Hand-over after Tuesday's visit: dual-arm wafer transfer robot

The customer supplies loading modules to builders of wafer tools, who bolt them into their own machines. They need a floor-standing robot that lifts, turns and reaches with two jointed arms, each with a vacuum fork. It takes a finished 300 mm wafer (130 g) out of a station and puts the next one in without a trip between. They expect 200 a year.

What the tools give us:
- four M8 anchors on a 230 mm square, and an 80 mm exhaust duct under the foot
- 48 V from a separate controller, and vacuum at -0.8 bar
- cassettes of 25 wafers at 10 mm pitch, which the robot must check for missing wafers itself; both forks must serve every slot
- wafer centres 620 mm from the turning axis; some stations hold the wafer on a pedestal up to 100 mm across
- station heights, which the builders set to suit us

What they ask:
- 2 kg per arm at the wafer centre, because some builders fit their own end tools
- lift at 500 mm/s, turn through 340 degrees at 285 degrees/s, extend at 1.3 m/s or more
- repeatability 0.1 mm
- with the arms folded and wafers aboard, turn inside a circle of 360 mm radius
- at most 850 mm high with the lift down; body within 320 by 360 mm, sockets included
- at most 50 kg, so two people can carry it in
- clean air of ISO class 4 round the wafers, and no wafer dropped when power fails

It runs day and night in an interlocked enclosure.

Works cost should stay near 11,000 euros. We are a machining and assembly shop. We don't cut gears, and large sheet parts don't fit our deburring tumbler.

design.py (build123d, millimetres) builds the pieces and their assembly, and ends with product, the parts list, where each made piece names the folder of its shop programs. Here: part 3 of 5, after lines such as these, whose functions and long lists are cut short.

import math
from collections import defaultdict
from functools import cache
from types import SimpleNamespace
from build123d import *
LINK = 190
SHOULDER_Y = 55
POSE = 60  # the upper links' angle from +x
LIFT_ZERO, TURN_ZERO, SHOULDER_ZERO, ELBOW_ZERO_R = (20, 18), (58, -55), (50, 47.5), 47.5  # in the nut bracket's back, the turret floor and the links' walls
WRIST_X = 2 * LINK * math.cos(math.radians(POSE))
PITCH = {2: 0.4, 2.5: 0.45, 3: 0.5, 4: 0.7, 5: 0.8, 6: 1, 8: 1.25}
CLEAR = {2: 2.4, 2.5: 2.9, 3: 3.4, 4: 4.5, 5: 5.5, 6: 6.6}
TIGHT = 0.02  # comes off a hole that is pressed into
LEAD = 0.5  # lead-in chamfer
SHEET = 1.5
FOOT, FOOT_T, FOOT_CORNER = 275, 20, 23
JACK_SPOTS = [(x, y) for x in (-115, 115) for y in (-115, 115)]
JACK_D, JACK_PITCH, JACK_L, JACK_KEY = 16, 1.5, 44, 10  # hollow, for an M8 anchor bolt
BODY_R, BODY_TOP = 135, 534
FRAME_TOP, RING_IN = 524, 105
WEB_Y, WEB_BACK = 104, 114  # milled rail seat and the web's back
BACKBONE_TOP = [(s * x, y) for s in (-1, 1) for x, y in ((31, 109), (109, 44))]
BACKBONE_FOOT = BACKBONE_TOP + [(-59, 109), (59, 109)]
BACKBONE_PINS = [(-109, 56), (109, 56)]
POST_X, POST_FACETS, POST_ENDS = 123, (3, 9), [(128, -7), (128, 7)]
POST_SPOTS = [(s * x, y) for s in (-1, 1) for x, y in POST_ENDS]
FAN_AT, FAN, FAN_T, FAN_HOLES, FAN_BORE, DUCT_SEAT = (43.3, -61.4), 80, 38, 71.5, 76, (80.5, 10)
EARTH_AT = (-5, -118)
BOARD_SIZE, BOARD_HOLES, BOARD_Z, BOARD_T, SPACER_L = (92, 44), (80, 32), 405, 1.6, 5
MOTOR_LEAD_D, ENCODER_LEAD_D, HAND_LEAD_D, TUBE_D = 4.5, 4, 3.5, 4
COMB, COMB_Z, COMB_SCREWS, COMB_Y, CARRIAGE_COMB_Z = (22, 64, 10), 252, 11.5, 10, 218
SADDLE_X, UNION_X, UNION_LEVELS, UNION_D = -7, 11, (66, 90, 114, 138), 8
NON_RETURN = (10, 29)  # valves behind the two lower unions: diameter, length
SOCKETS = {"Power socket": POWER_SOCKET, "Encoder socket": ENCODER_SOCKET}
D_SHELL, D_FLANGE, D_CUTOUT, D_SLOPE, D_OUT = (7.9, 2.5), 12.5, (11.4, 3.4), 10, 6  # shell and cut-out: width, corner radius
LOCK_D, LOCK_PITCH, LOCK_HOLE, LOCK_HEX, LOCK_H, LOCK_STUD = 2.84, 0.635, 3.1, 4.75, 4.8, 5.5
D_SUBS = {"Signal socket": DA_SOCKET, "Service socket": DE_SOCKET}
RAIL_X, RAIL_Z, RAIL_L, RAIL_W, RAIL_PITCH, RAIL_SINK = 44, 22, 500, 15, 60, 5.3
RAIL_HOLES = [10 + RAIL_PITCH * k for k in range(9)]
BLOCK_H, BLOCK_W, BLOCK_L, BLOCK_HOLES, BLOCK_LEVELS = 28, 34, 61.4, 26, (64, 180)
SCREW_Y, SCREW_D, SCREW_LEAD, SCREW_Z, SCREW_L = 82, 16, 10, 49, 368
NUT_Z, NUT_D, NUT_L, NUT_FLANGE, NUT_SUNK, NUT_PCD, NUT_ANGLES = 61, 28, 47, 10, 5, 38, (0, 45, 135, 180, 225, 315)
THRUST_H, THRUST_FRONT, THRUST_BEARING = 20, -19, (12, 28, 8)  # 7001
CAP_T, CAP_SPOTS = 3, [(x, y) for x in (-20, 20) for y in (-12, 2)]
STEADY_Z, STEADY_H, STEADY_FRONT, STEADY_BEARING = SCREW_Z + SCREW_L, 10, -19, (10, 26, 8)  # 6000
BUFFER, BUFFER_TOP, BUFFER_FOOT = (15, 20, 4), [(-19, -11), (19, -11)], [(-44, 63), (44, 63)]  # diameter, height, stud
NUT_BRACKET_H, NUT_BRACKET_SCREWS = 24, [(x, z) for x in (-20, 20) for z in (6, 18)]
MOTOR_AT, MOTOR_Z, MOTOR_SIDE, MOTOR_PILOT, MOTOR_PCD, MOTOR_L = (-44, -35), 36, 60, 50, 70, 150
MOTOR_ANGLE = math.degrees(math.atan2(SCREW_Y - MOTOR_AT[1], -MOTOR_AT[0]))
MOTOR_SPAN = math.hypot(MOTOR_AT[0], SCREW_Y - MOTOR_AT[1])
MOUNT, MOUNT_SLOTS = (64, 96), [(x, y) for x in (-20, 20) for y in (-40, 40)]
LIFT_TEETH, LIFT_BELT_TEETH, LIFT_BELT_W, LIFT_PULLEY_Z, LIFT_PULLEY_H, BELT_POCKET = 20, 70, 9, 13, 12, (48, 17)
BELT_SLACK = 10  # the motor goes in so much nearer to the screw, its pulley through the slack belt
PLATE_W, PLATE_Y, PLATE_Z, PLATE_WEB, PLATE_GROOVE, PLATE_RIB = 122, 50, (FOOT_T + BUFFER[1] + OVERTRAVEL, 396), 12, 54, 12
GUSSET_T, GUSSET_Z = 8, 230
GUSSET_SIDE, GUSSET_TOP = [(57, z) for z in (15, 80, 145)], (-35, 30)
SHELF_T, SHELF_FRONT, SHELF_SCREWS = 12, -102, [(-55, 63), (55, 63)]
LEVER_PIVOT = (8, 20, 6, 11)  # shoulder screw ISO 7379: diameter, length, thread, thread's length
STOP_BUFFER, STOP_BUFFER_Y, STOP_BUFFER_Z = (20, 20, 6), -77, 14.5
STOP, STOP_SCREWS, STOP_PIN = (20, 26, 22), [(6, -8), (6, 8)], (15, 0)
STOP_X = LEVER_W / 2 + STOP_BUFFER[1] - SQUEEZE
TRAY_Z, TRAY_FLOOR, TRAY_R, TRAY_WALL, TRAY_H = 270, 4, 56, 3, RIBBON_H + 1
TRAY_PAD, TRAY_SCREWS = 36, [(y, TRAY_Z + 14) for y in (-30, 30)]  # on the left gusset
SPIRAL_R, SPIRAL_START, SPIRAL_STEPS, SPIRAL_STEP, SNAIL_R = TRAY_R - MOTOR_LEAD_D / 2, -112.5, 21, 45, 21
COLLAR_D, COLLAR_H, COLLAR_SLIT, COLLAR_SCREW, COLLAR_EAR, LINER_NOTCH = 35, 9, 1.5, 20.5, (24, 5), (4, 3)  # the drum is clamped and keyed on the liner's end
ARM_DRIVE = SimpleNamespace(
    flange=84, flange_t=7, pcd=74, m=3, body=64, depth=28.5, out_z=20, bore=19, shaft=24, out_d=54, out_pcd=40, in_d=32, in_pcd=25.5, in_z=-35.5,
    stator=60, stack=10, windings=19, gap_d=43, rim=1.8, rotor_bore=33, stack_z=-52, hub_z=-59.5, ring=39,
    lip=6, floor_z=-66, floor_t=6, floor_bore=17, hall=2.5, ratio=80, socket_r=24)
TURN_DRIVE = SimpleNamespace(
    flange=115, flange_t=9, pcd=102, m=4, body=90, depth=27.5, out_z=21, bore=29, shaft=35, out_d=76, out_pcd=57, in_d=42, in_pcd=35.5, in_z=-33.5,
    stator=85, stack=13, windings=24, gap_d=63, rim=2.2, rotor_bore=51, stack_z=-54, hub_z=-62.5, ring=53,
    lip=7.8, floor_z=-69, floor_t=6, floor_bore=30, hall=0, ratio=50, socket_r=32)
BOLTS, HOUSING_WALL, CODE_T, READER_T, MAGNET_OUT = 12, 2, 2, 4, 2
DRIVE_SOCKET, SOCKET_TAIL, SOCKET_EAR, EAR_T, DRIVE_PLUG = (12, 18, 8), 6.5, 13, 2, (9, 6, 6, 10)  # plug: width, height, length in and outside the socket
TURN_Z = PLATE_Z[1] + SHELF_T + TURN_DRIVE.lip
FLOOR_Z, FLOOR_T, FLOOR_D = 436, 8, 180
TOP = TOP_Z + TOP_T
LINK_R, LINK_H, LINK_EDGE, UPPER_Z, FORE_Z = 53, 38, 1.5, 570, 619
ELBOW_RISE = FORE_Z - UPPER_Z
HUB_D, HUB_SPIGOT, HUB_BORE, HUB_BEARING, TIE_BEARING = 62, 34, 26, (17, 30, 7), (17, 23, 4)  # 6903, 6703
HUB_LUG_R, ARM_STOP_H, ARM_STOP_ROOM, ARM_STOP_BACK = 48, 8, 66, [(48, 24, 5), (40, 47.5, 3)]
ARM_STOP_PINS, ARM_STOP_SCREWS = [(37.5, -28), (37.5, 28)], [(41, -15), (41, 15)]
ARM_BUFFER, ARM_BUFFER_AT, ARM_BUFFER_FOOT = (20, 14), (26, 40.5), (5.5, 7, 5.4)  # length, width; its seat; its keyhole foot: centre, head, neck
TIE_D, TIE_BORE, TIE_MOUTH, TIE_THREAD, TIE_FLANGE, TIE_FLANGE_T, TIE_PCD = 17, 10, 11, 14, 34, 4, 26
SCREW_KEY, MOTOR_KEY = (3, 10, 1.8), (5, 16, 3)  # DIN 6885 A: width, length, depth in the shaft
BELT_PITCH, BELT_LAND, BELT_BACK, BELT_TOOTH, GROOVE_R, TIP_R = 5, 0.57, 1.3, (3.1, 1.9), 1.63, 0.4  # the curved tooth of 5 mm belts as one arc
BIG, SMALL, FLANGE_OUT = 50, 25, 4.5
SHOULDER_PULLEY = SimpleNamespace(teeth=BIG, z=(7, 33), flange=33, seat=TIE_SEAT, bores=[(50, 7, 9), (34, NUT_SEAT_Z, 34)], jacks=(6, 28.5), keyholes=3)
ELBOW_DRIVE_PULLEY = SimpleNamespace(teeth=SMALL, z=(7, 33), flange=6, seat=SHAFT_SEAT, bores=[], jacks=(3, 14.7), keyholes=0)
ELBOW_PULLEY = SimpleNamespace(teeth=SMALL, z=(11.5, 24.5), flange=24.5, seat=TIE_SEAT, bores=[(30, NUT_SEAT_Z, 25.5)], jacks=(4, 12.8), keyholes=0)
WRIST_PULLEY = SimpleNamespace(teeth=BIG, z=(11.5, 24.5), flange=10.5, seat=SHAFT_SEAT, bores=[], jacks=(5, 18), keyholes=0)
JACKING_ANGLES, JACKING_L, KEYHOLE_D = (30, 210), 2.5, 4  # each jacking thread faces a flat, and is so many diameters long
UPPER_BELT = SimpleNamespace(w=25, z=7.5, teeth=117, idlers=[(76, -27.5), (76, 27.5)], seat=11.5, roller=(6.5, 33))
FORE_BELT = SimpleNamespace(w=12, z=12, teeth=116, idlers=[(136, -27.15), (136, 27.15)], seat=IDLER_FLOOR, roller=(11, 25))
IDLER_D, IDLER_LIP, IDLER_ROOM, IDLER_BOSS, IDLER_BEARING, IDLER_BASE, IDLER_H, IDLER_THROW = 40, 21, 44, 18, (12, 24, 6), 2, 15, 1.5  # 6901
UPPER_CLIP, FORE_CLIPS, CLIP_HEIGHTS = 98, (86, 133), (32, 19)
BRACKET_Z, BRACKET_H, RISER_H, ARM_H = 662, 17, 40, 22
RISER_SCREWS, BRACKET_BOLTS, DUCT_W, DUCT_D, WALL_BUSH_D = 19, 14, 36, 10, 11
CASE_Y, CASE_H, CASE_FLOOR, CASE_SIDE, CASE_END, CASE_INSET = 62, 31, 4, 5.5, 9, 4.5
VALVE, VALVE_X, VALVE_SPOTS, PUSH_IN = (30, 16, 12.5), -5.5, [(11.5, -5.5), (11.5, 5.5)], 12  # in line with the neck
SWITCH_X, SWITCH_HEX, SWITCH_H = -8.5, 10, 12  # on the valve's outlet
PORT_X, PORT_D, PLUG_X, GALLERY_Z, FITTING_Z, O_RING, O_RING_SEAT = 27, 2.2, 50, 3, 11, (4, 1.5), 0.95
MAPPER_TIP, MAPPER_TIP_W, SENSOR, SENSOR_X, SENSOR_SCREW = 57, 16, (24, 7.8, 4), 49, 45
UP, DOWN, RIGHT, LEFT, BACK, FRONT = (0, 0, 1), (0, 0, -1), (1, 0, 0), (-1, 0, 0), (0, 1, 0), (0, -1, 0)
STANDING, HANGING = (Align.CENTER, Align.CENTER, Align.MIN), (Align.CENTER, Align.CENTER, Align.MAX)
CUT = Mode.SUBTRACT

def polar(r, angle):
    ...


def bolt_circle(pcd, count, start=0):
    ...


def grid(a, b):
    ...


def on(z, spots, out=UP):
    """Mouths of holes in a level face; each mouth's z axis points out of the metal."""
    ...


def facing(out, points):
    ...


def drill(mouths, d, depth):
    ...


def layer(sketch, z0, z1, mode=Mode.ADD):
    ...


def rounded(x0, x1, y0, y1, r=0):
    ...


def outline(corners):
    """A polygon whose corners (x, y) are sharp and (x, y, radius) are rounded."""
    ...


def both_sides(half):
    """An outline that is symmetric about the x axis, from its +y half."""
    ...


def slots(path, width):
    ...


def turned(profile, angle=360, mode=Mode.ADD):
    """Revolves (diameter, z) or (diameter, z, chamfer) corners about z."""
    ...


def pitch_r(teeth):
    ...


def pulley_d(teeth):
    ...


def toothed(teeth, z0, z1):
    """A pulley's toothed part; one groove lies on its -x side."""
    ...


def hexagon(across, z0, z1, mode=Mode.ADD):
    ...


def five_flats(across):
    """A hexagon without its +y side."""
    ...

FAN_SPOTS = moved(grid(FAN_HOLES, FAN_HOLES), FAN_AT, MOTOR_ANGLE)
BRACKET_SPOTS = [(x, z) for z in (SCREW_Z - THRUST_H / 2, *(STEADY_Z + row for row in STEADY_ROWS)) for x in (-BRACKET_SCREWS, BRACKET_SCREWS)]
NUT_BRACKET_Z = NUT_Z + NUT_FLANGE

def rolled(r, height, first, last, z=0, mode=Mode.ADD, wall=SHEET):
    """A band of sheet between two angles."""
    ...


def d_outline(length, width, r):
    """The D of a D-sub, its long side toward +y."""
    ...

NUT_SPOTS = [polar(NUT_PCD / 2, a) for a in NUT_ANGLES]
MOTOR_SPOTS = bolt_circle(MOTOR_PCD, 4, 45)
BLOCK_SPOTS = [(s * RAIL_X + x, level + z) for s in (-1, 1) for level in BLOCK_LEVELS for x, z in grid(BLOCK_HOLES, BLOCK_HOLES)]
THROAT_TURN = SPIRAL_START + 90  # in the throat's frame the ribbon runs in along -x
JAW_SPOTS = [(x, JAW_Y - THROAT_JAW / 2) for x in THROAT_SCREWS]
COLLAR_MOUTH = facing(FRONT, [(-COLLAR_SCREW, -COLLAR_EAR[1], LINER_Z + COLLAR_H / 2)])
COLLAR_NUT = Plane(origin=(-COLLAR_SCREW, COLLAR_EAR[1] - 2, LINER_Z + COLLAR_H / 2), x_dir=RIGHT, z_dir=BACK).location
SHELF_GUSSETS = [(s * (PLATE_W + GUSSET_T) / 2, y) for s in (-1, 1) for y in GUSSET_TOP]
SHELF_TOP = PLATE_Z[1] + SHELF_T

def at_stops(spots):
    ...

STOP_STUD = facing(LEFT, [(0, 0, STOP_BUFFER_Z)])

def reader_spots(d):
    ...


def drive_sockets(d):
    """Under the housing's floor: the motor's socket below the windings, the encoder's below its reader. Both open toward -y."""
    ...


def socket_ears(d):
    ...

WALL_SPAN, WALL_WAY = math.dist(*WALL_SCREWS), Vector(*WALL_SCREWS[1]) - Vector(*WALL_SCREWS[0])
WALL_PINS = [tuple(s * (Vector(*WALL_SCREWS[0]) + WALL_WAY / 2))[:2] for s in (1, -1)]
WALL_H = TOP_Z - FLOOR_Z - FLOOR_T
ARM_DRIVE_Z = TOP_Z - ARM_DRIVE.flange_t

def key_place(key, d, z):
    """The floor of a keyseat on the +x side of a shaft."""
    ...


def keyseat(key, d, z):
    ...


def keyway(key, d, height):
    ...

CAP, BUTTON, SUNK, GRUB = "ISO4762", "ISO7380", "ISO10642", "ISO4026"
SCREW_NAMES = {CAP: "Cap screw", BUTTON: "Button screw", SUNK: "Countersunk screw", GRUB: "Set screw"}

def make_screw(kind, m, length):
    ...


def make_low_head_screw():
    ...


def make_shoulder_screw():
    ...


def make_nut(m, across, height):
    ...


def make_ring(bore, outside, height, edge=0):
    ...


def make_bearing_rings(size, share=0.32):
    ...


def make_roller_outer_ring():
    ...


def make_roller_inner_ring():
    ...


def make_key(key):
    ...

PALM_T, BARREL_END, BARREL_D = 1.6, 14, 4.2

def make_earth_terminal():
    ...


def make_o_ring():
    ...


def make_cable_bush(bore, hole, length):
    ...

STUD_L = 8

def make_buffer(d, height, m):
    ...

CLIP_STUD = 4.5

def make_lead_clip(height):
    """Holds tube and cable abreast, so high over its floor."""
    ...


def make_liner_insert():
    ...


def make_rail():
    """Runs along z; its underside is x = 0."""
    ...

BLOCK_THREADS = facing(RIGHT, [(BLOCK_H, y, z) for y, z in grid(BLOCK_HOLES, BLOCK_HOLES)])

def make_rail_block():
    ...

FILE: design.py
JOURNAL, LOCK_THREAD, DRIVE_END = -2 * THRUST_BEARING[2], -2 * THRUST_BEARING[2] - 8, LIFT_PULLEY_Z - SCREW_Z
SCREW_END_D, LIFT_KEY_Z = 10, LIFT_PULLEY_Z + LIFT_PULLEY_H / 2


def make_ball_screw():
    with BuildPart() as p:
        j, k = THRUST_BEARING[0], STEADY_BEARING[0] + TIGHT / 2
        turned([(0, DRIVE_END), (SCREW_END_D, DRIVE_END, LEAD), (SCREW_END_D, LOCK_THREAD), (j, LOCK_THREAD, LEAD), (j, 0), (SCREW_D, 0), (SCREW_D, SCREW_L, 1),
                (k, SCREW_L), (k, SCREW_L + 9, LEAD), (0, SCREW_L + 9)])
        keyseat(SCREW_KEY, SCREW_END_D, LIFT_KEY_Z - SCREW_Z)
    return p.part


def make_ball_nut():
    with BuildPart() as p:
        Cylinder(24, NUT_FLANGE, align=STANDING)
        Box(48, 40, NUT_FLANGE, align=STANDING, mode=Mode.INTERSECT)
        turned([(0, 0), (NUT_D - 0.02, 0), (NUT_D - 0.02, NUT_L, LEAD), (0, NUT_L)])
        drill(on(NUT_L, [(0, 0)]), SCREW_D, NUT_L)
        drill(on(NUT_FLANGE, NUT_SPOTS), CLEAR[5], NUT_FLANGE)
        drill(on(0, NUT_SPOTS, DOWN), 9, NUT_SUNK)
    return p.part


MOTOR_SHAFT, MOTOR_FLANGE, LIFT_FLANGE, LIFT_SET_R = 14, 7, 36, 13
MOTOR_SOCKETS = (79, 134)  # for power and brake, and for the encoder


def make_lift_motor():
    """Stands on its flange, shaft down."""
    with BuildPart() as p:
        h = MOTOR_SIDE / 2
        layer(rounded(-h, h, -h, h, 4), 0, MOTOR_FLANGE)
        layer(outline(both_sides([(h, 11), (11, h), (-11, h), (-h, 11)])), MOTOR_FLANGE, MOTOR_L)
        turned([(0, -3), (MOTOR_PILOT - 0.02, -3, LEAD), (MOTOR_PILOT - 0.02, 0), (0, 0)])
        for z in MOTOR_SOCKETS:
            layer(rounded(-9, 9, -h - 10, 0, 2), z - 9, z + 9)
        drill(on(MOTOR_FLANGE, MOTOR_SPOTS), CLEAR[5], MOTOR_FLANGE)
        drill(on(-3, [(0, 0)], DOWN), MOTOR_SHAFT + 0.1, 63)
    return p.part


def make_lift_motor_shaft():
    with BuildPart() as p:
        turned([(0, -30), (MOTOR_SHAFT, -30, LEAD), (MOTOR_SHAFT, 59.9), (0, 59.9)])
        keyseat(MOTOR_KEY, MOTOR_SHAFT, LIFT_KEY_Z - MOTOR_Z)
    return p.part


LIFT_SET = facing(BACK, [(0, LIFT_SET_R, LIFT_PULLEY_H / 2)])


def make_lift_pulley(bore, key):
    """It has no hub: its set screw lies under the floor of a groove."""
    with BuildPart() as p:
        toothed(LIFT_TEETH, 1, LIFT_PULLEY_H - 1)
        with Locations((0, 0, 0), (0, 0, LIFT_PULLEY_H - 1)):
            Cylinder(LIFT_FLANGE / 2, 1, align=STANDING)
        drill(on(LIFT_PULLEY_H, [(0, 0)]), bore, LIFT_PULLEY_H)
        keyway(key, bore, LIFT_PULLEY_H)
        drill(facing(BACK, [(0, LIFT_FLANGE / 2, LIFT_PULLEY_H / 2)]), 4, LIFT_FLANGE / 2)
    return p.part


def jack_mouths(pulley):
    """They open on the flange's side, or in the floor of the nut's recess."""
    r = pulley.jacks[1]
    spots, recess = [polar(r, a) for a in JACKING_ANGLES], [low for d, low, high in pulley.bores if d > 2 * r and high > pulley.flange]
    return on(min(recess, default=pulley.flange + 1), spots) if pulley.flange == pulley.z[1] else on(pulley.flange, spots, DOWN)


def make_arm_pulley(pulley):
    """z = 0 is the underside of its link. The round side of its bore lies toward +y, square to the groove at -x."""
    with BuildPart() as p:
        (across, round_d), m = pulley.seat, pulley.jacks[0]
        toothed(pulley.teeth, *pulley.z)
        with Locations((0, 0, pulley.flange)):
            Cylinder((pulley_d(pulley.teeth) + FLANGE_OUT) / 2, 1, align=STANDING)
        with BuildSketch() as bore:
            add(five_flats(across))
            Circle(round_d / 2 + 0.05, mode=Mode.INTERSECT)
        layer(bore.sketch, 0, LINK_H, CUT)
        for d, low, high in pulley.bores:
            with Locations((0, 0, low)):
                Cylinder(d / 2, high - low, align=STANDING, mode=CUT)
        drill(jack_mouths(pulley), m, LINK_H)
        drill([mouth * Pos(0, 0, -JACKING_L * m - 0.3) for mouth in jack_mouths(pulley)], CLEAR[m], LINK_H)
        if pulley.keyholes:
            drill(on(LINK_H, bolt_circle(ARM_DRIVE.out_pcd, pulley.keyholes)), KEYHOLE_D, LINK_H)
    return p.part

def belt_runs(wheels):
    """The pitch line, anticlockwise round (centre, radius) wheels from the back of the first; a negative radius is an idler on the belt's back."""
    pairs = list(zip(wheels, wheels[1:] + wheels[:1]))
    normals = [math.atan2((b - a).Y, (b - a).X) + math.asin((ra - rb) / (b - a).length) - math.pi / 2 for (a, ra), (b, rb) in pairs]
    runs, now = [], math.pi
    for ((a, ra), (b, rb)), n in zip(pairs, normals):
        sweep = (n - now) % math.tau if ra > 0 else -((now - n) % math.tau)
        out = Vector(math.cos(n), math.sin(n))
        runs += [(sweep * ra, a, ra, now, sweep, None), ((b + out * rb - a - out * ra).length, a, ra, n, 0, Vector(-out.Y, out.X))]
        now = n
    sweep = (math.pi - now) % math.tau
    return runs + [(sweep * wheels[0][1], *wheels[0], now, sweep, None)]


def on_run(run, s, h):
    length, centre, r, start, sweep, along = run
    a = start + sweep * s / length
    return centre + Vector(math.cos(a), math.sin(a)) * (r + h) + (along * s if along else Vector())


def make_belt(wheels, teeth, width, run_on=0):
    """run_on: how far its first tooth has run from the back of the first wheel."""
    runs = belt_runs([(Vector(*c), r) for c, r in wheels])
    whole = sum(run[0] for run in runs)

    def point(s, h):
        s %= whole
        for run in runs:
            if s <= run[0] + 1e-9:
                return on_run(run, s, h)
            s -= run[0]

    marks = [run_on + k * whole / teeth for k in range(teeth)]
    back = [Edge.make_three_point_arc(*(on_run(run, f * run[0], BELT_BACK) for f in (0, 0.5, 1))) if run[4] else Edge.make_line(*(on_run(run, f * run[0], BELT_BACK) for f in (0, 1))) for run in runs]
    inside, half = [], BELT_TOOTH[0] / 2
    for s, after in zip(marks, marks[1:] + marks[:1]):
        a, b = point(s - half, -BELT_LAND), point(s + half, -BELT_LAND)
        inside += [Edge.make_three_point_arc(a, point(s, -BELT_LAND - BELT_TOOTH[1]), b), Edge.make_line(b, point(after - half, -BELT_LAND))]
    with BuildPart() as p:
        extrude(Face(Wire(back), [Wire(inside)]), width, dir=UP)
    return p.part


def make_fan():
    with BuildPart() as p:
        layer(rounded(-FAN / 2, FAN / 2, -FAN / 2, FAN / 2, 4), 0, FAN_T)
        turned([(40, 0), (FAN_BORE, 0), (FAN_BORE, FAN_T), (40, FAN_T)], mode=CUT)
        with PolarLocations(29, 4):
            Box(20, 3, 4, align=STANDING)
        with PolarLocations(27.5, 7):
            with Locations((0, 0, 22)):
                Box(17, 1, 24, rotation=(45, 0, 0))
        drill(on(FAN_T, grid(FAN_HOLES, FAN_HOLES)), CLEAR[4], FAN_T)
    return p.part


def socket_threads(s):
    return on(-SHEET, [(-s.screws / 2, 0), (s.screws / 2, 0)])


def make_socket(s):
    """The panel's outer face is z = 0; the flange lies behind the panel."""
    with BuildPart() as p:
        layer(rounded(-s.l / 2, s.l / 2, -s.w / 2, s.w / 2, 1), -14, s.out)
        layer(rounded(-s.screws / 2 - 3, s.screws / 2 + 3, -s.w / 2 - 2, s.w / 2 + 2, 1), -SHEET - 4, -SHEET)
        layer(rounded(1.5 - s.l / 2, s.l / 2 - 1.5, 1.5 - s.w / 2, s.w / 2 - 1.5, 1), s.out - 4, s.out, CUT)
        layer(rounded(-s.l / 2 + 3, -s.l / 2 + 5, 0, s.w / 2 - 1), s.out - 4, s.out)  # key
        drill(socket_threads(s), 3, 4)
    return p.part


def make_d_sub(s):
    """The panel's outer face is z = 0; the flange, with a clinch nut at each end, lies behind the panel."""
    with BuildPart() as p:
        layer(d_outline(s.l, *D_SHELL), -SHEET, D_OUT - SHEET)
        layer(rounded(-s.flange / 2, s.flange / 2, -D_FLANGE / 2, D_FLANGE / 2, 1), -SHEET - 1, -SHEET)
        layer(d_outline(s.l + 3, 10.7, 2.5), -14, -SHEET - 1)
        with Locations(*socket_threads(s)):
            Cylinder(2.4, 5, align=HANGING)
        drill(socket_threads(s), LOCK_D, 5)
        row = round((s.l - 3) / 2.77)
        drill(on(D_OUT - SHEET, [((k - (n - 1) / 2) * 2.77, y) for n, y in ((row, 1.42), (row - 1, -1.42)) for k in range(n)]), 1.1, 4)
    return p.part


def make_screwlock():
    with BuildPart() as p:
        hexagon(LOCK_HEX, 0, LOCK_H)
        turned([(0, -LOCK_STUD), (LOCK_D, -LOCK_STUD, 0.3), (LOCK_D, 0), (0, 0)])
        drill(on(LOCK_H, [(0, 0)]), LOCK_D, 4)
    return p.part


def plug_body(key, play):
    """The part of a drive's plug that enters its socket; its keyway lies to one side or the other."""
    (w, h, inside, _), front, middle = DRIVE_PLUG, -DRIVE_SOCKET[1] / 2, -DRIVE_SOCKET[2] / 2
    with BuildSketch() as s:
        add(rounded(-w / 2 - play, w / 2 + play, middle - h / 2 - play, middle + h / 2 + play))
        with Locations((key * w / 4, middle + h / 2)):
            Rectangle(1.5 - 2 * play, 2 - 2 * play, mode=CUT)
    return Plane.XZ.offset(-front) * s.sketch, inside


def make_drive_socket(key):
    """Hangs under a motor housing's floor, z = 0; its contacts' tails reach up through it."""
    with BuildPart() as p:
        w, l, h = DRIVE_SOCKET
        layer(rounded(-w / 2, w / 2, -l / 2, l / 2), -h, 0)
        layer(slots([(0, 0), (0, SOCKET_EAR)], 6), -EAR_T, 0)
        Cylinder(SOCKET_TAIL / 2 - 0.1, ARM_DRIVE.floor_t, align=STANDING)
        extrude(*plug_body(key, 0.05), dir=BACK, mode=CUT)
        layer(rounded(-2.1, 2.1, 1.5 - l / 2, 4.5 - l / 2), -h, -h / 2, CUT)  # the latch's window
        drill(on(0, [(0, SOCKET_EAR)]), 3.2, EAR_T)
    return p.part


def make_drive_plug(key):
    with BuildPart() as p:
        (w, h, _, out), front, middle = DRIVE_PLUG, -DRIVE_SOCKET[1] / 2, -DRIVE_SOCKET[2] / 2
        extrude(*plug_body(key, 0), dir=BACK)
        layer(rounded(-w / 2, w / 2, front - out, front), middle - h / 2, middle + h / 2)
        low = middle - h / 2
        extrude(Plane.YZ * outline([(front + 1.55, low), (front + 1.55, low - 0.5), (front + 4.4, low)]), 2, both=True)  # latch
    return p.part


def make_union():
    with BuildPart() as p:
        hexagon(10, 0, 3)
        turned([(0, -18), (7, -18), (7, -12), (UNION_D, -12), (UNION_D, 7, LEAD), (0, 7)])
        drill(on(7, [(0, 0)]), 4, 25)
    return p.part


def make_non_return_valve():
    """A stub of tube plugs it into its union, whose collet grips it; z = 0 is the union's rear end."""
    with BuildPart() as p:
        d, length = NON_RETURN
        stub = TUBE_D + TIGHT
        turned([(0, -PUSH_IN), (stub, -PUSH_IN, 0.3), (stub, 0), (d, 0, LEAD), (d, length, LEAD), (0, length)])
        drill(on(length, [(0, 0)]), TUBE_D + 0.1, PUSH_IN)
    return p.part


def make_saddle():
    with BuildPart() as p:
        Box(9, 12, 7, align=STANDING)
        drill(on(7, [(0, 0)]), 3, 7)
    return p.part


def make_reducer_housing(d):
    with BuildPart() as p:
        turned([(d.shaft + 0.9, -d.depth), (d.body, -d.depth, 0.8), (d.body, 0), (d.flange, 0), (d.flange, d.flange_t), (d.body, d.flange_t),
                (d.body, d.out_z - 1, 0.8), (d.out_d + 0.9, d.out_z - 1), (d.out_d + 0.9, 2), (d.shaft + 0.9, 2)])
        drill(on(d.flange_t, bolt_circle(d.pcd, BOLTS)), d.m + 0.5, d.flange_t)
    return p.part


def make_reducer_output(d):
    with BuildPart() as p:
        turned([(d.shaft + 0.9, 2.3), (d.out_d, 2.3, LEAD), (d.out_d, d.out_z, 0.3), (d.shaft + 5, d.out_z), (d.shaft + 5, d.out_z - 1), (d.shaft + 0.9, d.out_z - 1)])
        drill(on(d.out_z, bolt_circle(d.out_pcd, BOLTS)), d.m, 1.5 * d.m)
    return p.part


def make_reducer_input(d):
    with BuildPart() as p:
        turned([(d.bore, d.in_z), (d.in_d, d.in_z), (d.in_d, -d.depth - 0.4), (d.shaft, -d.depth - 0.4), (d.shaft, d.out_z + 1, LEAD), (d.bore, d.out_z + 1)])
        drill(on(d.in_z, bolt_circle(d.in_pcd, 6), DOWN), 3, 4.5)
    return p.part


def make_stator(d):
    with BuildPart() as p:
        over, coil = (d.windings - d.stack) / 2, d.stator - 2 * d.rim
        turned([(d.gap_d, 0), (d.gap_d + 1, 0), (d.gap_d + 1, -over, 1), (coil, -over, 1), (coil, 0), (d.stator, 0), (d.stator, d.stack), (coil, d.stack),
                (coil, d.stack + over, 1), (d.gap_d + 1, d.stack + over, 1), (d.gap_d + 1, d.stack), (d.gap_d, d.stack)])
        if d.hall:
            rolled(coil / 2 - 0.7, d.hall, 200, 340, -over - d.hall, wall=5.5)
    return p.part


def make_code_ring(d):
    with BuildPart() as p:
        turned([(d.bore, 0), (d.ring, 0), (d.ring, CODE_T), (d.bore, CODE_T)])
        drill(on(CODE_T, bolt_circle(d.in_pcd, 6)), 3.2, CODE_T)
    return p.part


def make_reader(d):
    with BuildPart() as p:
        rolled(d.ring / 2 + 7, READER_T, -40, 40, wall=d.ring / 2 + 3 - d.in_pcd / 2)
        drill(on(READER_T, reader_spots(d)), 2.7, READER_T)
    return p.part


GAUGE_PORT, GAUGE_THREAD = on(VALVE[2], [(SWITCH_X, 0)]), 3


def make_vacuum_valve():
    with BuildPart() as p:
        Box(*VALVE, align=STANDING)
        drill(on(VALVE[2], VALVE_SPOTS), 3.2, VALVE[2])
        for s in (-1, 1):  # a push-in port in each end
            drill(facing((s, 0, 0), [(s * VALVE[0] / 2, 0, FITTING_Z - CASE_FLOOR)]), TUBE_D + 0.1, PUSH_IN)
        drill(GAUGE_PORT, 5, GAUGE_THREAD + 0.3)
    return p.part


def make_vacuum_switch():
    with BuildPart() as p:
        hexagon(SWITCH_HEX, 0, 4)
        turned([(0, -GAUGE_THREAD), (5, -GAUGE_THREAD, 0.4), (5, 0), (SWITCH_HEX - LEAD, 0), (SWITCH_HEX - LEAD, SWITCH_H, LEAD), (0, SWITCH_H)])
    return p.part


def make_fitting():
    with BuildPart() as p:
        hexagon(8, 0, 5)
        turned([(0, -4), (5, -4, 0.4), (5, 0), (8, 0), (8, 16, LEAD), (0, 16)])
        drill(on(16, [(0, 0)]), 4, 12)
        drill(on(16, [(0, 0)]), 2.5, 20)
    return p.part


def make_beam_sensor():
    with BuildPart() as p:
        Box(*SENSOR, align=STANDING)
        drill(on(SENSOR[2], [(SENSOR_SCREW - SENSOR_X, 0)]), 3.2, SENSOR[2])
        with Locations((SENSOR[0] / 2 - 2, 0, SENSOR[2] / 2)):
            Cylinder(1.2, SENSOR[1] + 1.6, rotation=(90, 0, 0))  # lens
    return p.part


# ================================================================ pieces, their places and the order of assembly
PIECES, SHAPES, PLACES, BODIES, JOINS = {}, {}, defaultdict(list), defaultdict(list, base=[]), []
ALU, ALU_SHEET, ALU_HARD, ALU_PROFILE = "aluminium 6061-T6", "aluminium 5052-H32", "aluminium 7075-T6", "aluminium 6063-T6"
STAINLESS, TURNING_STEEL, ACETAL = "stainless steel 304", "stainless steel 303", "acetal (POM)"
WHITE, GREY, RED, GREEN, GOLD, ORANGE = ("#e9e9e9 anodised aluminium", "#c4c4c4 anodised aluminium", "#c03030 anodised aluminium",
                                         "#b4e600 anodised aluminium", "#b89000 anodised aluminium", "#f09018 paint")
MADE = [
    (ALU, WHITE, "Foot plate, Right cheek, Left cheek, Top plate, Upper link, Forearm, Link cover, Elbow cover, Shoulder hub, Bearing ring, Elbow spacer, Wrist spacer, "
                 "Foot lid, Riser, Bracket arm, Arm lid, Pedestal, Upper wrist housing, Lower wrist housing, Upper wrist lid, Lower wrist lid, Neck lid, "
                 "Clamp plate, Mapper base, Mapper cap, Shoulder stop"),
    (ALU, "aluminium", "Thrust bracket, Thrust cap, Steady bracket, Nut bracket, Motor mount, Carriage plate, Gusset, Shelf, Turn stop, Arm motor housing, "
                       "Turn motor housing, Arm rotor hub, Turn rotor hub, Turret floor, Turret wall, Wide idler, Narrow idler"),
    (ALU_HARD, "aluminium", "Stop lever"),
    (ALU_PROFILE, GREY, "Backbone, Side post"),
    (ALU_SHEET, GREY, "Top ring, Body cover, Front cover, Shell half, Shell band"),
    (ALU_SHEET, WHITE, "Connector panel, Near handle plate, Far handle plate, Sensor cover"),
    (ALU_HARD, "dark grey anodised aluminium", "Elbow shaft, Wrist shaft, Elbow tie"),
    (ALU_HARD, RED, "Blade, Root plate"), (ALU_SHEET, RED, "Channel strip"), (ALU, RED, "Mapper stalk"), (ALU, GREEN, "Blade holder"), (ALU, GOLD, "Bracket foot"),
    (TURNING_STEEL, "stainless steel", "Shoulder tie, Idler eccentric, Zero post"), (STAINLESS, "stainless steel", "Seam bar"),
    ("mild steel S235", ORANGE, "Near grip, Far grip"), ("brass C360", "brass", "Levelling sleeve"),
    (ACETAL, "black plastic", "Cable comb, Cable liner, Cable tray, Ribbon clamp"), ("PA12", "white plastic", "Cable drum"), ("rubber PU", "black rubber", "Shoulder buffer"),
    ("PPSU", "#a02020 plastic", "Vacuum pad"), ("FR4", "green plastic", "Junction board, Hand board")]


def thread(mouth, d, depth, male=False, pitch=None):
    return {"male": male, "d": d, "pitch": pitch or PITCH[d], "from": list(mouth.position), "to": list((mouth * Pos(0, 0, -depth)).position)}


def buy(name, shape, sold_as, material=None, finish=None, grams=None, **more):
    SHAPES[name] = shape
    PIECES[name] = {"bought": sold_as, **({"material": material, "finish": finish, "grams": grams} if material else {}), **more}


def buy_bearing(name, size, sold_as, grams=None, share=0.32):
    for ring, shape, part in zip(("inner", "outer"), make_bearing_rings(size, share), (0.4, 0.6)):
        buy(f"{name} {ring} ring", shape, sold_as, *(("bearing steel", "bright steel", round(grams * part, 1)) if grams else ()))


def buy_drive(name, d, reducer, motor, grams):
    steel = ("alloy steel", "grey steel")
    buy(f"{name} reducer housing", make_reducer_housing(d), reducer, *steel, grams[0])
    buy(f"{name} reducer output", make_reducer_output(d), reducer, *steel, grams[1], threads=[thread(m, d.m, 1.5 * d.m) for m in on(d.out_z, bolt_circle(d.out_pcd, BOLTS))])
    buy(f"{name} reducer input", make_reducer_input(d), reducer, *steel, grams[2], threads=[thread(m, 3, 4.5) for m in on(d.in_z, bolt_circle(d.in_pcd, 6), DOWN)])
    buy(f"{name} stator", make_stator(d), motor, "electrical steel and copper", "copper", grams[3])
    buy(f"{name} rotor", make_ring(d.rotor_bore, d.gap_d - 1.2, d.stack + 2 * MAGNET_OUT), motor, "steel and magnets", "bright steel", grams[4])
    encoder = f"absolute magnetic ring encoder {d.ring}, bore {d.bore}, 17 bit, battery-less multi-turn, 5 V"
    buy(f"{name} code ring", make_code_ring(d), encoder, "stainless steel", "blackened steel", round(d.ring / 3))
    buy(f"{name} encoder reader", make_reader(d), encoder, "FR4", "green plastic", 5)


def key_name(key):
    return f"Key {key[0]}x{key[1]}"


ARM_PULLEYS = {"Shoulder pulley": SHOULDER_PULLEY, "Elbow drive pulley": ELBOW_DRIVE_PULLEY, "Elbow pulley": ELBOW_PULLEY, "Wrist pulley": WRIST_PULLEY}
DRIVE_PLUGS = {"power": "Motor", "encoder": "Reader"}


def gather_pieces():
    for material, finish, names in MADE:
        for name in names.split(", "):
            folder = name.lower().replace(" ", "_")
            SHAPES[name], PIECES[name] = globals()["make_" + folder](), {"folder": folder, "material": material, "finish": finish}
    PIECES["Levelling sleeve"]["threads"] = [thread(Pos(0, 0, JACK_L), JACK_D, JACK_L, True, JACK_PITCH)]
    PIECES["Foot plate"]["threads"] = [thread(m, JACK_D, FOOT_T, False, JACK_PITCH) for m in on(FOOT_T, JACK_SPOTS)]
    buy("Sleeve nut", make_nut(JACK_D, 19, 2.8), "hex lock nut M16x1.5, 19 across flats, 2.8 high", "brass", "nickel", 2.7,
        threads=[thread(Pos(0, 0, 2.8), JACK_D, 2.8, False, JACK_PITCH)])
    buy("Ball screw lock nut", make_nut(12, 18, 6), "ISO4035 M12x1")
    buy("Tie nut", make_nut(TIE_THREAD, 21, 7), "ISO4035 M14x1")
    buy("Nut M3", make_nut(3, 5.5, 2.4), "ISO4032 M3")
    buy("Union nut", make_nut(UNION_D, 13, 4), "ISO4035 M8x0.75")
    for d, length in ((3, 10), (4, 12), (4, 20), (6, 12)):
        buy(f"Dowel {d}x{length}", make_ring(0, d, length, 0.3), f"ISO2338 {d}x{length}")
    buy("Washer M5", make_ring(5.3, 10, 1), "ISO7089 M5")
    buy("Board spacer", make_ring(3.2, 6, SPACER_L), "spacer sleeve 3.2 x 6 x 5", "brass", "nickel", 0.9)
    for name, bore, hole, length in (("Tie sleeve", 8.5, TIE_BORE, 6), ("Wall bush", 9, WALL_BUSH_D, CASE_END)):
        buy(name, make_cable_bush(bore, hole, length), f"rubber cable sleeve, bore {bore}, {length} long, for a hole of {hole}", "rubber EPDM", "black rubber", 0.3)
    for key, grams in ((SCREW_KEY, 0.7), (MOTOR_KEY, 2.9)):
        buy(key_name(key), make_key(key), "parallel key DIN6885 A {0} x {0} x {1}, steel C45".format(*key), "steel C45", "bright steel", grams)
    buy("Earth terminal", make_earth_terminal(), "bare ring terminal 2.5 mm2, M4", "copper, tinned", "tin", 1.2)
    buy("O-ring", make_o_ring(), "ORING {}x{}".format(*O_RING), "rubber FKM", "black rubber", 0.06)
    for name, size, grams in (("Buffer", BUFFER, 7), ("Stop buffer", STOP_BUFFER, 14)):
        buy(name, make_buffer(*size), "urethane buffer {} x {}, 90 Shore A, stud M{}".format(*size), "rubber", "black rubber", grams, threads=[thread(Location(), size[2], STUD_L, True)])
    buy("Shoulder screw", make_shoulder_screw(), "shoulder screw 8 x 20, M6, ISO 7379, 12.9", "alloy steel 12.9", "blackened steel", 15.1,
        threads=[thread(Pos(0, 0, -2.6), LEVER_PIVOT[2], LEVER_PIVOT[3] - 2.6, True)])
    buy("Low head screw M3x8", make_low_head_screw(), "ultra low head socket screw M3x8, head 6 x 0.8", "stainless steel", "blackened steel", 0.6, threads=[thread(Location(), 3, 8, True)])
    for height in CLIP_HEIGHTS:
        buy(f"Lead clip {height}", make_lead_clip(height), f"stand-off cable clip for two 4 mm leads, {height} high, stud M4", "nylon", "white plastic", 1,
            threads=[thread(Location(), 4, CLIP_STUD, True)])
    buy("Liner insert", make_liner_insert(), "slit sealing insert for a cable gland, for a bore of 24, eight holes", "rubber EPDM", "black rubber", 4)
    rail = "profile rail and carriage 15, standard, 500 long, 11.4 kN"
    buy("Rail", make_rail(), rail, "bearing steel", "ground steel", 725)
    buy("Rail block", make_rail_block(), rail, "bearing steel", "ground steel", 180, threads=[thread(m, 4, 5) for m in BLOCK_THREADS])
    screw = f"ball screw and nut 16 x 10, thread {SCREW_L} long, ends machined to drawing, 10.8 kN"
    buy("Ball screw", make_ball_screw(), screw, "bearing steel", "bright steel", 590, threads=[thread(Pos(0, 0, JOURNAL), 12, JOURNAL - LOCK_THREAD, True, 1)])
    buy("Ball nut", make_ball_nut(), screw, "bearing steel", "grey steel", 241)
    buy_bearing("Thrust bearing", THRUST_BEARING, "angular contact ball bearing 7001, 12 x 28 x 8", 21)
    buy_bearing("Steady bearing", STEADY_BEARING, "BEARING 6000")
    buy_bearing("Hub bearing", HUB_BEARING, "BEARING 6903")
    buy_bearing("Tie bearing", TIE_BEARING, "thin section ball bearing 6703 ZZ, 17 x 23 x 4", 4, 0.4)
    roller = "crossed roller bearing 40 x 65 x 10, split outer ring, 10.6 kN"
    buy("Joint bearing inner ring", make_roller_inner_ring(), roller, "bearing steel", "ground steel", 67.3)
    buy("Joint bearing outer ring", make_roller_outer_ring(), roller, "bearing steel", "ground steel", 92.7)
    buy("Idler bearing", make_ring(*IDLER_BEARING, 0.2), "BEARING 6901")
    motor = "servo motor 48 V 400 W, 1.27 N m, 3000 rpm, flange 60, with 24 V holding brake and 17 bit battery-less multi-turn absolute encoder"
    buy("Lift motor", make_lift_motor(), motor, "aluminium and steel", "black paint", 1350)
    buy("Lift motor shaft", make_lift_motor_shaft(), motor, "steel", "bright steel", 108)
    for name, bore, key in (("Screw pulley", SCREW_END_D, SCREW_KEY), ("Motor pulley", MOTOR_SHAFT, MOTOR_KEY)):
        buy(name, make_lift_pulley(bore, key), f"timing pulley HTD 5M, 20 teeth, 9 mm belt, no hub, bore {bore} with keyway", "aluminium", "aluminium", 20,
            threads=[thread(LIFT_SET[0], 4, LIFT_SET_R - bore / 2)])
    r = pitch_r(LIFT_TEETH)
    buy("Lift belt", make_belt([((0, 0), r), ((MOTOR_SPAN, 0), r)], LIFT_BELT_TEETH, LIFT_BELT_W),
        "timing belt round-tooth 5 mm, 9 wide, endless, 350 long, 70 teeth", "rubber", "black rubber", 12, flexible=True)
    for name, belt, turn, grams in (("Wide arm belt", UPPER_BELT, -POSE, 58), ("Arm belt", FORE_BELT, POSE, 28)):  # turn: of the far arm's big pulley, against its link
        idlers = [(at, -IDLER_D / 2 - BELT_BACK) for at in belt.idlers]
        buy(name, make_belt([((0, 0), pitch_r(BIG)), idlers[0], ((LINK, 0), pitch_r(SMALL)), idlers[1]], belt.teeth, belt.w, pitch_r(BIG) * math.radians(turn)),
            f"timing belt 5GT, {belt.w} wide, endless, {BELT_PITCH * belt.teeth} long, {belt.teeth} teeth, glass cords", "rubber", "black rubber", grams, flexible=True)
    for name, pulley in ARM_PULLEYS.items():
        shape, (across, d), m = make_arm_pulley(pulley), pulley.seat, pulley.jacks[0]
        buy(name, shape, f"timing pulley 5GT, {pulley.teeth} teeth, {pulley.z[1] - pulley.z[0]:g} wide, one flange, two jacking threads M{m}, "
                         f"finished bore {d} with five flats {across} H6 across, a groove square to its round side within 0.2 deg",
            "aluminium", "dark grey anodised aluminium", round(shape.volume * 0.0028), threads=[thread(mouth, m, JACKING_L * m) for mouth in jack_mouths(pulley)])
    buy_drive("Turn", TURN_DRIVE, "strain wave reducer, hollow unit 25, 50 to 1, 39 N m, bore 29",
              "frameless torque motor 85 x 13, bore 51, 1.4 N m, 48 V, one sheathed lead", (1428, 420, 200, 334, 120))
    buy_drive("Arm", ARM_DRIVE, "strain wave reducer, hollow unit 17, 80 to 1, 22 N m, bore 19",
              "frameless torque motor 60 x 10, bore 33, 0.5 N m, 48 V, Hall sensors, one sheathed lead", (680, 200, 120, 140, 54))
    buy("Fan", make_fan(), "high-pressure axial fan 80 x 80 x 38, 24 V 18 W, 220 m3/h, 500 Pa", "PBT", "black plastic", 230)
    for name, sold_as in (("Power socket", "keyed panel connector, 9 poles, 250 V 20 A"), ("Encoder socket", "keyed panel connector, 34 poles, 60 V 3 A")):
        buy(name, make_socket(SOCKETS[name]), sold_as, "PBT and brass", "#e08a10 plastic", 25, threads=[thread(m, 3, 4) for m in socket_threads(SOCKETS[name])])
    for name, sold_as, grams in (("Signal socket", "D-sub panel connector DA, 15 poles, 5 A", 10), ("Service socket", "D-sub panel connector DE, 9 poles, 5 A", 7)):
        buy(name, make_d_sub(D_SUBS[name]), sold_as, "PBT and brass", "#8a5a10 plastic", grams, threads=[thread(m, LOCK_D, 5, False, LOCK_PITCH) for m in socket_threads(D_SUBS[name])])
    buy("Screwlock", make_screwlock(), "D-sub female screwlock 4-40 UNC", "brass", "nickel", 0.8, threads=[thread(Location(), LOCK_D, LOCK_STUD, True, LOCK_PITCH)])
    for name, poles, key in (("Motor", "3 poles, 60 V 20 A", -1), ("Reader", "8 poles, 30 V 1 A", 1)):
        buy(f"{name} socket", make_drive_socket(key), f"keyed flat socket, {poles}", "PBT and brass", "black plastic", 3)
        buy(f"{name} plug", make_drive_plug(key), f"keyed latching cable plug, {poles}", "PBT and brass", "black plastic", 2)
    buy("Bulkhead union", make_union(), "miniature one-touch bulkhead union M8x0.75, 4 mm tube", "brass", "brass", 6, threads=[thread(Location(), UNION_D, 12, True, 0.75)])
    buy("Non-return valve", make_non_return_valve(), "miniature inline non-return valve for vacuum, 4 mm push-in ports, opens at 0.05 bar, with a stub of 4 mm tube",
        "PBT and brass", "grey plastic", 4)
    buy("Tie saddle", make_saddle(), "cable tie saddle, tapped M3", "nylon", "white plastic", 1, threads=[thread(Pos(0, 0, 7), 3, 7)])
    buy("Vacuum valve", make_vacuum_valve(), "miniature solenoid valve 3/2 for vacuum, open at rest, 4 mm push-in ports, M5 gauge port, 24 V 1 W", "PBT and steel", "black plastic", 25,
        threads=[thread(GAUGE_PORT[0], 5, GAUGE_THREAD + 0.3)])
    buy("Vacuum switch", make_vacuum_switch(), "miniature vacuum switch M5, 0 to -100 kPa, 24 V, PNP", "PBT and brass", "grey plastic", 5, threads=[thread(Location(), 5, GAUGE_THREAD, True)])
    buy("Vacuum fitting", make_fitting(), "miniature one-touch tube connector M5, 8 across flats, for 4 mm tube", "brass", "nickel", 5, threads=[thread(Location(), 5, 4, True)])
    for name in ("emitter", "receiver"):
        buy(f"Beam {name}", make_beam_sensor(), f"through-beam sensor {name}, side view, 24 V 15 mA", "PBT", "black plastic", 3)


def put(name, body, *places):
    """Places copies of a piece on a body, and returns their names."""
    names = [f"{name}-{len(PLACES[name]) + k + 1}" for k in range(len(places))]
    PLACES[name] += places
    BODIES[body] += names
    return names


def step(copies, way=UP, travel=60):
    return {"put": copies, "from": [round(v, 6) for v in way], "travel": travel}


def by_path(fitting, *moves):
    """The same step, by several straight moves from the place outward."""
    return {"put": fitting["put"], "path": [[round(v, 3) for v in move] for move in moves]}


def group(name, steps, way=UP, travel=60):
    return [{"group": name, "steps": steps}, step(["@" + name], way, travel)]


def outward(place):
    return tuple((place * Pos(0, 0, 1)).position - place.position)


def screws(kind, m, length, body, mouths, frame=Location()):
    """One step of screws that all point the same way; a mouth is where a head bears. Screws and shaft nuts are set with medium thread lock."""
    name = f"{SCREW_NAMES[kind]} M{m}x{length}"
    if name not in SHAPES:
        SHAPES[name] = make_screw(kind, m, length)
        PIECES[name] = {"bought": f"{kind} M{m}x{length}", "finish": "blackened steel"}
    places = [frame * mouth for mouth in mouths]
    return step(put(name, body, *places), outward(places[0]), length + 2)


def join(first, second, how):
    JOINS.extend([a, second[0], how] for a in first)


def bearing(name, inner_body, outer_body, place):
    return put(f"{name} inner ring", inner_body, place), put(f"{name} outer ring", outer_body, place)


def key_step(key, body, frame, d, z):
    place = frame * key_place(key, d, z)
    return step(put(key_name(key), body, place), outward(place), 5)


def dowels(name, body, mouths, sunk, pressed_in, frame=Location()):
    """Pins that are pressed so deep into a copy."""
    places = [frame * mouth * Pos(0, 0, -sunk) for mouth in mouths]
    pins = put(name, body, *places)
    join(pins, pressed_in, "press")
    return step(pins, outward(places[0]), sunk + 2)


def lift_steps():
    frame, axis = Pos(0, 0, FOOT_T), Pos(0, SCREW_Y, 0)
    clocked = axis * Rot(0, 0, MOTOR_ANGLE)
    thrust, steady, bracket = axis * Pos(0, 0, SCREW_Z - THRUST_H), axis * Pos(0, 0, STEADY_Z), axis * Pos(0, 0, NUT_BRACKET_Z)
    screw, block, top = put("Ball screw", "lift screw", clocked * Pos(0, 0, SCREW_Z)), put("Thrust bracket", "base", thrust), put("Steady bracket", "base", steady)
    lower, upper = (bearing("Thrust bearing", "lift screw", "base", axis * Pos(0, 0, SCREW_Z - k * THRUST_BEARING[2])) for k in (2, 1))
    floating = bearing("Steady bearing", "lift screw", "base", axis * Pos(0, 0, SCREW_Z + SCREW_L))
    pulley = clocked * Pos(0, 0, LIFT_PULLEY_Z)
    join(floating[0], screw, "press")
    spindle = [
        step(screw + put("Ball nut", "carriage", axis * Pos(0, 0, NUT_Z))),
        step(put("Nut bracket", "carriage", bracket), UP, 380),
        screws(CAP, 5, 16, "carriage", on(NUT_Z + NUT_SUNK, NUT_SPOTS, DOWN), axis),
        *group("thrust block", [step(block), step(lower[0] + lower[1]), step(upper[0] + upper[1]), step(put("Thrust cap", "base", axis * Pos(0, 0, SCREW_Z))),
                                screws(SUNK, 3, 10, "base", on(SCREW_Z + CAP_T, CAP_SPOTS), axis)], DOWN),
        step(put("Ball screw lock nut", "lift screw", axis * Pos(0, 0, SCREW_Z + JOURNAL - 6)), DOWN, 30),
        key_step(SCREW_KEY, "lift screw", clocked, SCREW_END_D, LIFT_KEY_Z),
        step(put("Screw pulley", "lift screw", pulley), DOWN, 25),
        screws(GRUB, 4, 8, "lift screw", LIFT_SET, pulley),
        step(floating[0] + floating[1], UP, 15),
        *group("steady block", [step(top), step(put("Buffer", "base", *(steady * m for m in on(0, BUFFER_TOP, DOWN))), DOWN, 12)], UP, 30)]
    rails = [Pos(x, WEB_Y, 0) * Rot(0, 0, -90) for x in (-RAIL_X, RAIL_X)]
    plate = Plane(origin=(0, PLATE_Y, PLATE_Z[0]), x_dir=LEFT, z_dir=BACK).location
    backbone = put("Backbone", "base", frame)
    steps = [step(backbone), dowels("Dowel 4x20", "base", on(FOOT_T, BACKBONE_PINS, DOWN), 12, backbone),
             step(put("Rail", "base", *(r * Pos(0, 0, RAIL_Z) for r in rails)), FRONT),
             screws(CAP, 4, 16, "base", facing(FRONT, [(x, WEB_Y - RAIL_W + RAIL_SINK, RAIL_Z + z) for x in (-RAIL_X, RAIL_X) for z in RAIL_HOLES]))]
    steps += [step(put("Rail block", "carriage", *(r * Pos(0, 0, z) for r in rails)), UP, 500) for z in BLOCK_LEVELS]
    steps += group("spindle", spindle, FRONT, 100)
    steps.append(screws(CAP, 6, 20, "base", facing(BACK, [(x, WEB_BACK, z) for x, z in BRACKET_SPOTS])))
    carriage = [step(put("Carriage plate", "carriage", plate)), *gusset_steps(1), *comb_steps("carriage", PLATE_W / 2, COMB_Y, CARRIAGE_COMB_Z, True), *gusset_steps(-1)]
    shelf, post = put("Shelf", "carriage", Pos(0, 0, PLATE_Z[1])), put("Zero post", "carriage", Pos(*TURN_ZERO, SHELF_TOP))
    join(post, shelf, "press")
    carriage += [*group("shelf", [step(shelf), step(post, UP, 15)]), screws(CAP, 5, 20, "carriage", on(SHELF_TOP, SHELF_SCREWS)), screws(CAP, 4, 20, "carriage", on(SHELF_TOP, SHELF_GUSSETS)),
                 dowels("Dowel 4x12", "carriage", on(SHELF_TOP, at_stops([STOP_PIN])), 6, shelf)]
    for a in (0, 180):
        stop = Pos(0, STOP_BUFFER_Y, SHELF_TOP) * Rot(0, 0, a) * Pos(STOP_X, 0, 0)
        carriage += group(f"turn stop {a}", [step(put("Turn stop", "carriage", stop)), step(put("Stop buffer", "carriage", stop * STOP_STUD[0]), outward(stop * STOP_STUD[0]))])
    carriage.append(screws(CAP, 5, 30, "carriage", on(SHELF_TOP + STOP[2], at_stops(STOP_SCREWS))))
    return steps + group("carriage", carriage, FRONT, 100) + [
        screws(CAP, 4, 30, "carriage", facing(FRONT, [(x, PLATE_Y, z) for x, z in BLOCK_SPOTS])),
        screws(CAP, 5, 20, "carriage", facing(FRONT, [(x, PLATE_Y, NUT_BRACKET_Z + z) for x, z in NUT_BRACKET_SCREWS]))]


def gusset_steps(s):
    x = s * PLATE_W / 2
    return [step(put("Gusset", "carriage", Plane(origin=(min(x, x + s * GUSSET_T), 0, GUSSET_Z), x_dir=BACK, z_dir=RIGHT).location), (s, 0, 0)),
            screws(CAP, 5, 16, "carriage", facing((s, 0, 0), [(x + s * GUSSET_T, y, GUSSET_Z + z) for y, z in GUSSET_SIDE]))]


def comb_steps(body, x, y, z, flipped=False):
    comb = Pos(x - COMB[0], y, z) * Rot(180, 0, 0) if flipped else Pos(x, y, z) * Rot(0, 0, 180)
    return [step(put("Cable comb", body, comb), LEFT, 30), screws(CAP, 4, 30, body, facing(LEFT, [(x - COMB[0], y + v, z) for v in (-COMB_SCREWS, COMB_SCREWS)]))]


def board_steps(name, body, frame, spots, length):
    out = outward(frame)
    return [step(put("Board spacer", body, *(frame * m for m in on(0, spots))), out, 40), step(put(name, body, frame * Pos(0, 0, SPACER_L)), out, 40),
            screws(CAP, 3, length, body, on(SPACER_L + BOARD_T, spots), frame)]

def base_steps():
    foot, floor = put("Foot plate", "base", Location()), Pos(0, 0, FOOT_T)
    motor = Pos(*MOTOR_AT, 0) * Rot(0, 0, MOTOR_ANGLE)
    pulley, under_tray = motor * Pos(0, 0, LIFT_PULLEY_Z), [(0, 0, 35), (*polar(-180, MOTOR_ANGLE), 0)]
    steps = [step(foot), step(put("Buffer", "base", *on(FOOT_T, BUFFER_FOOT))),
             *group("lift", lift_steps(), UP, 200), screws(CAP, 5, 20, "base", on(10, BACKBONE_FOOT, DOWN)),
             {"put": put("Lift belt", "base", pulley * Pos(0, 0, (LIFT_PULLEY_H - LIFT_BELT_W) / 2)), "in_place": "threaded"},  # fed slack under the screw's pulley
             {"group": "lift drive", "steps": [step(put("Lift motor", "base", motor * Pos(0, 0, MOTOR_Z)) + put("Lift motor shaft", "lift rotor", motor * Pos(0, 0, MOTOR_Z))),
                                               key_step(MOTOR_KEY, "lift rotor", motor, MOTOR_SHAFT, LIFT_KEY_Z),
                                               step(put("Motor pulley", "lift rotor", pulley), DOWN, 25), screws(GRUB, 4, 6, "lift rotor", LIFT_SET, pulley),
                                               step(put("Motor mount", "base", motor * floor), DOWN, 40),
                                               screws(CAP, 5, 20, "base", on(MOTOR_Z + MOTOR_FLANGE, MOTOR_SPOTS), motor)]},
             by_path(step(["@lift drive"]), (*polar(BELT_SLACK, MOTOR_ANGLE), 0), (0, 0, 20), (0, -160, 0)),
             by_path(step(put("Washer M5", "base", *(motor * m for m in on(MOTOR_Z, MOUNT_SLOTS)))), *under_tray),
             by_path(screws(CAP, 5, 25, "base", on(MOTOR_Z + 1, MOUNT_SLOTS), motor), *under_tray),
             step(put("Fan", "base", Pos(*FAN_AT, FOOT_T) * Rot(0, 0, MOTOR_ANGLE))), screws(CAP, 4, 45, "base", on(FOOT_T + FAN_T, FAN_SPOTS)),
             step(put("Earth terminal", "base", Pos(*EARTH_AT, FOOT_T))), screws(CAP, 4, 8, "base", on(FOOT_T + PALM_T, [EARTH_AT]))]
    board = Plane(origin=(POST_X, 0, BOARD_Z), x_dir=UP, z_dir=LEFT).location
    steps += group("right post", [step(put("Side post", "base", floor)), *comb_steps("base", POST_X, 0, COMB_Z), *board_steps("Junction board", "base", board, grid(*BOARD_HOLES), 12)], RIGHT)
    return steps + [step(put("Side post", "base", floor * Rot(0, 0, 180)), LEFT), screws(CAP, 4, 20, "base", on(8, POST_SPOTS, DOWN)),
                    step(put("Top ring", "base", Pos(0, 0, FRAME_TOP))), screws(SUNK, 5, 20, "base", on(BODY_TOP, BACKBONE_TOP)), screws(SUNK, 4, 20, "base", on(BODY_TOP, POST_SPOTS))]


def socket_places(d, frame):
    return {kind: frame * Pos(*at, d.floor_z - d.floor_t) for kind, at in drive_sockets(d).items()}


def plug_steps(d, frame, body, pull, aside=0):
    """Each plug comes from the front, past the other sockets, to the mouth of its own."""
    steps = []
    for (kind, place), side in zip(socket_places(d, frame).items(), (-1, 1)):
        plug = put(f"{DRIVE_PLUGS[kind]} plug", body, place)
        join(plug, [plug[0].replace("plug", "socket")], "snap")
        moves = [(frame * Pos(x, y)).position - frame.position for x, y in ((0, -pull), (side * aside, 0)) if x or y]
        steps.append(by_path(step(plug), *moves, (0, -250, 0)))
    return steps


def drive_steps(name, d, frame, fixed, rotor, output):
    """Rotor and code ring go on the reducer's input; the housing, with stator and reader, goes over them."""
    hub, magnets = put(f"{name} rotor hub", rotor, frame), put(f"{name} rotor", rotor, frame * Pos(0, 0, d.stack_z - MAGNET_OUT))
    housing, stator = put(f"{name} motor housing", fixed, frame), put(f"{name} stator", fixed, frame * Pos(0, 0, d.stack_z))
    join(magnets, hub, "glue")
    join(stator, housing, "glue")
    sockets = [copy for kind, place in socket_places(d, frame).items() for copy in put(f"{DRIVE_PLUGS[kind]} socket", fixed, place)]
    ring = d.hub_z - CODE_T
    return [step(put(f"{name} reducer housing", fixed, frame) + put(f"{name} reducer output", output, frame) + put(f"{name} reducer input", rotor, frame)),
            step(hub, DOWN), step(magnets, DOWN), step(put(f"{name} code ring", rotor, frame * Pos(0, 0, ring)), DOWN),
            screws(CAP, 3, round(d.in_z - ring + 4), rotor, on(ring, bolt_circle(d.in_pcd, 6), DOWN), frame),
            *group(f"{rotor} housing", [step(housing), step(sockets, DOWN), screws(CAP, 3, 6, fixed, on(d.floor_z - d.floor_t - EAR_T, socket_ears(d), DOWN), frame),
                                        step(put(f"{name} encoder reader", fixed, frame * Pos(0, 0, d.floor_z)), UP, 80),
                                        screws(CAP, 2.5, 8, fixed, on(d.floor_z + READER_T, reader_spots(d)), frame), step(stator, UP, 80)], DOWN, 80)]


ARMS = {"near": -1, "far": 1}
HANDS = {"near": "upper hand", "far": "lower hand"}


def arm_frames(side):
    """Upper link, forearm and wrist, each at its own axis and underside."""
    s = ARMS[side]
    upper = Pos(0, s * SHOULDER_Y, UPPER_Z) * Rot(0, 0, s * POSE)
    return upper, upper * Pos(LINK, 0, ELBOW_RISE) * Rot(0, 0, -2 * s * POSE), Pos(WRIST_X, s * SHOULDER_Y, BRACKET_Z)


TURN_FRAME = Pos(0, 0, TURN_Z) * Rot(0, 0, 90)


def drive_frame(side):
    """An arm's drive, with its sockets opening toward the turn axis."""
    return Rot(0, 0, 90 - 90 * ARMS[side]) * Pos(0, SHOULDER_Y, ARM_DRIVE_Z)


def wall_steps(angle):
    frame = Rot(0, 0, angle) * Plane(origin=(*WALL_PINS[0], FLOOR_Z + FLOOR_T), x_dir=WALL_WAY, z_dir=WALL_WAY.cross(Vector(UP))).location
    wall = put("Turret wall", "turret", frame)
    return group(f"wall {angle}", [step(wall), *(dowels("Dowel 4x12", "turret", facing(out, [(0, y, 0)]), 7, wall, frame) for y, out in ((0, FRONT), (WALL_H, BACK)))])


def cassette_steps(liner):
    """The drum goes on the liner's end; the ribbon is coiled round it, and the tray is raised over the coil."""
    drum, throat = put("Cable drum", "turret", Location()), Pos(0, 0, TRAY_Z) * Rot(0, 0, THROAT_TURN)
    join(drum, liner, "clamp")
    return [{"group": "drum", "steps": [step(drum), step(put("Nut M3", "turret", COLLAR_NUT), BACK, 20), screws(CAP, 3, 12, "turret", COLLAR_MOUTH)]},
            by_path(step(["@drum"]), (0, 0, -COLLAR_H - 1), (0, -180, 0)),
            by_path(step(put("Cable tray", "carriage", Pos(0, 0, TRAY_Z))), (0, -10, 0), (0, 0, -TRAY_H - 1), (0, -170, 0)),
            screws(CAP, 4, 16, "carriage", facing(LEFT, [(-PLATE_W / 2 - GUSSET_T, y, z) for y, z in TRAY_SCREWS])),
            step(put("Ribbon clamp", "carriage", throat), (*polar(1, SPIRAL_START), 0), 20), screws(CAP, 4, 12, "carriage", on(-TRAY_FLOOR, JAW_SPOTS, DOWN), throat)]


def shoulder_stop_steps(side):
    """The first buffer ends the way back, the second the way out."""
    frame = arm_frames(side)[0] * Pos(0, 0, TOP - UPPER_Z)
    block = put("Shoulder stop", "turret", frame)
    buffers = put("Shoulder buffer", "turret", *(frame * Pos(*at) for at in both_sides([ARM_BUFFER_AT])[::ARMS[side]]))
    join(buffers, block, "press")
    return [step(block, UP, 10), screws(SUNK, 5, 16, "turret", on(ARM_STOP_H, ARM_STOP_SCREWS), frame), step(buffers, UP, 10)]
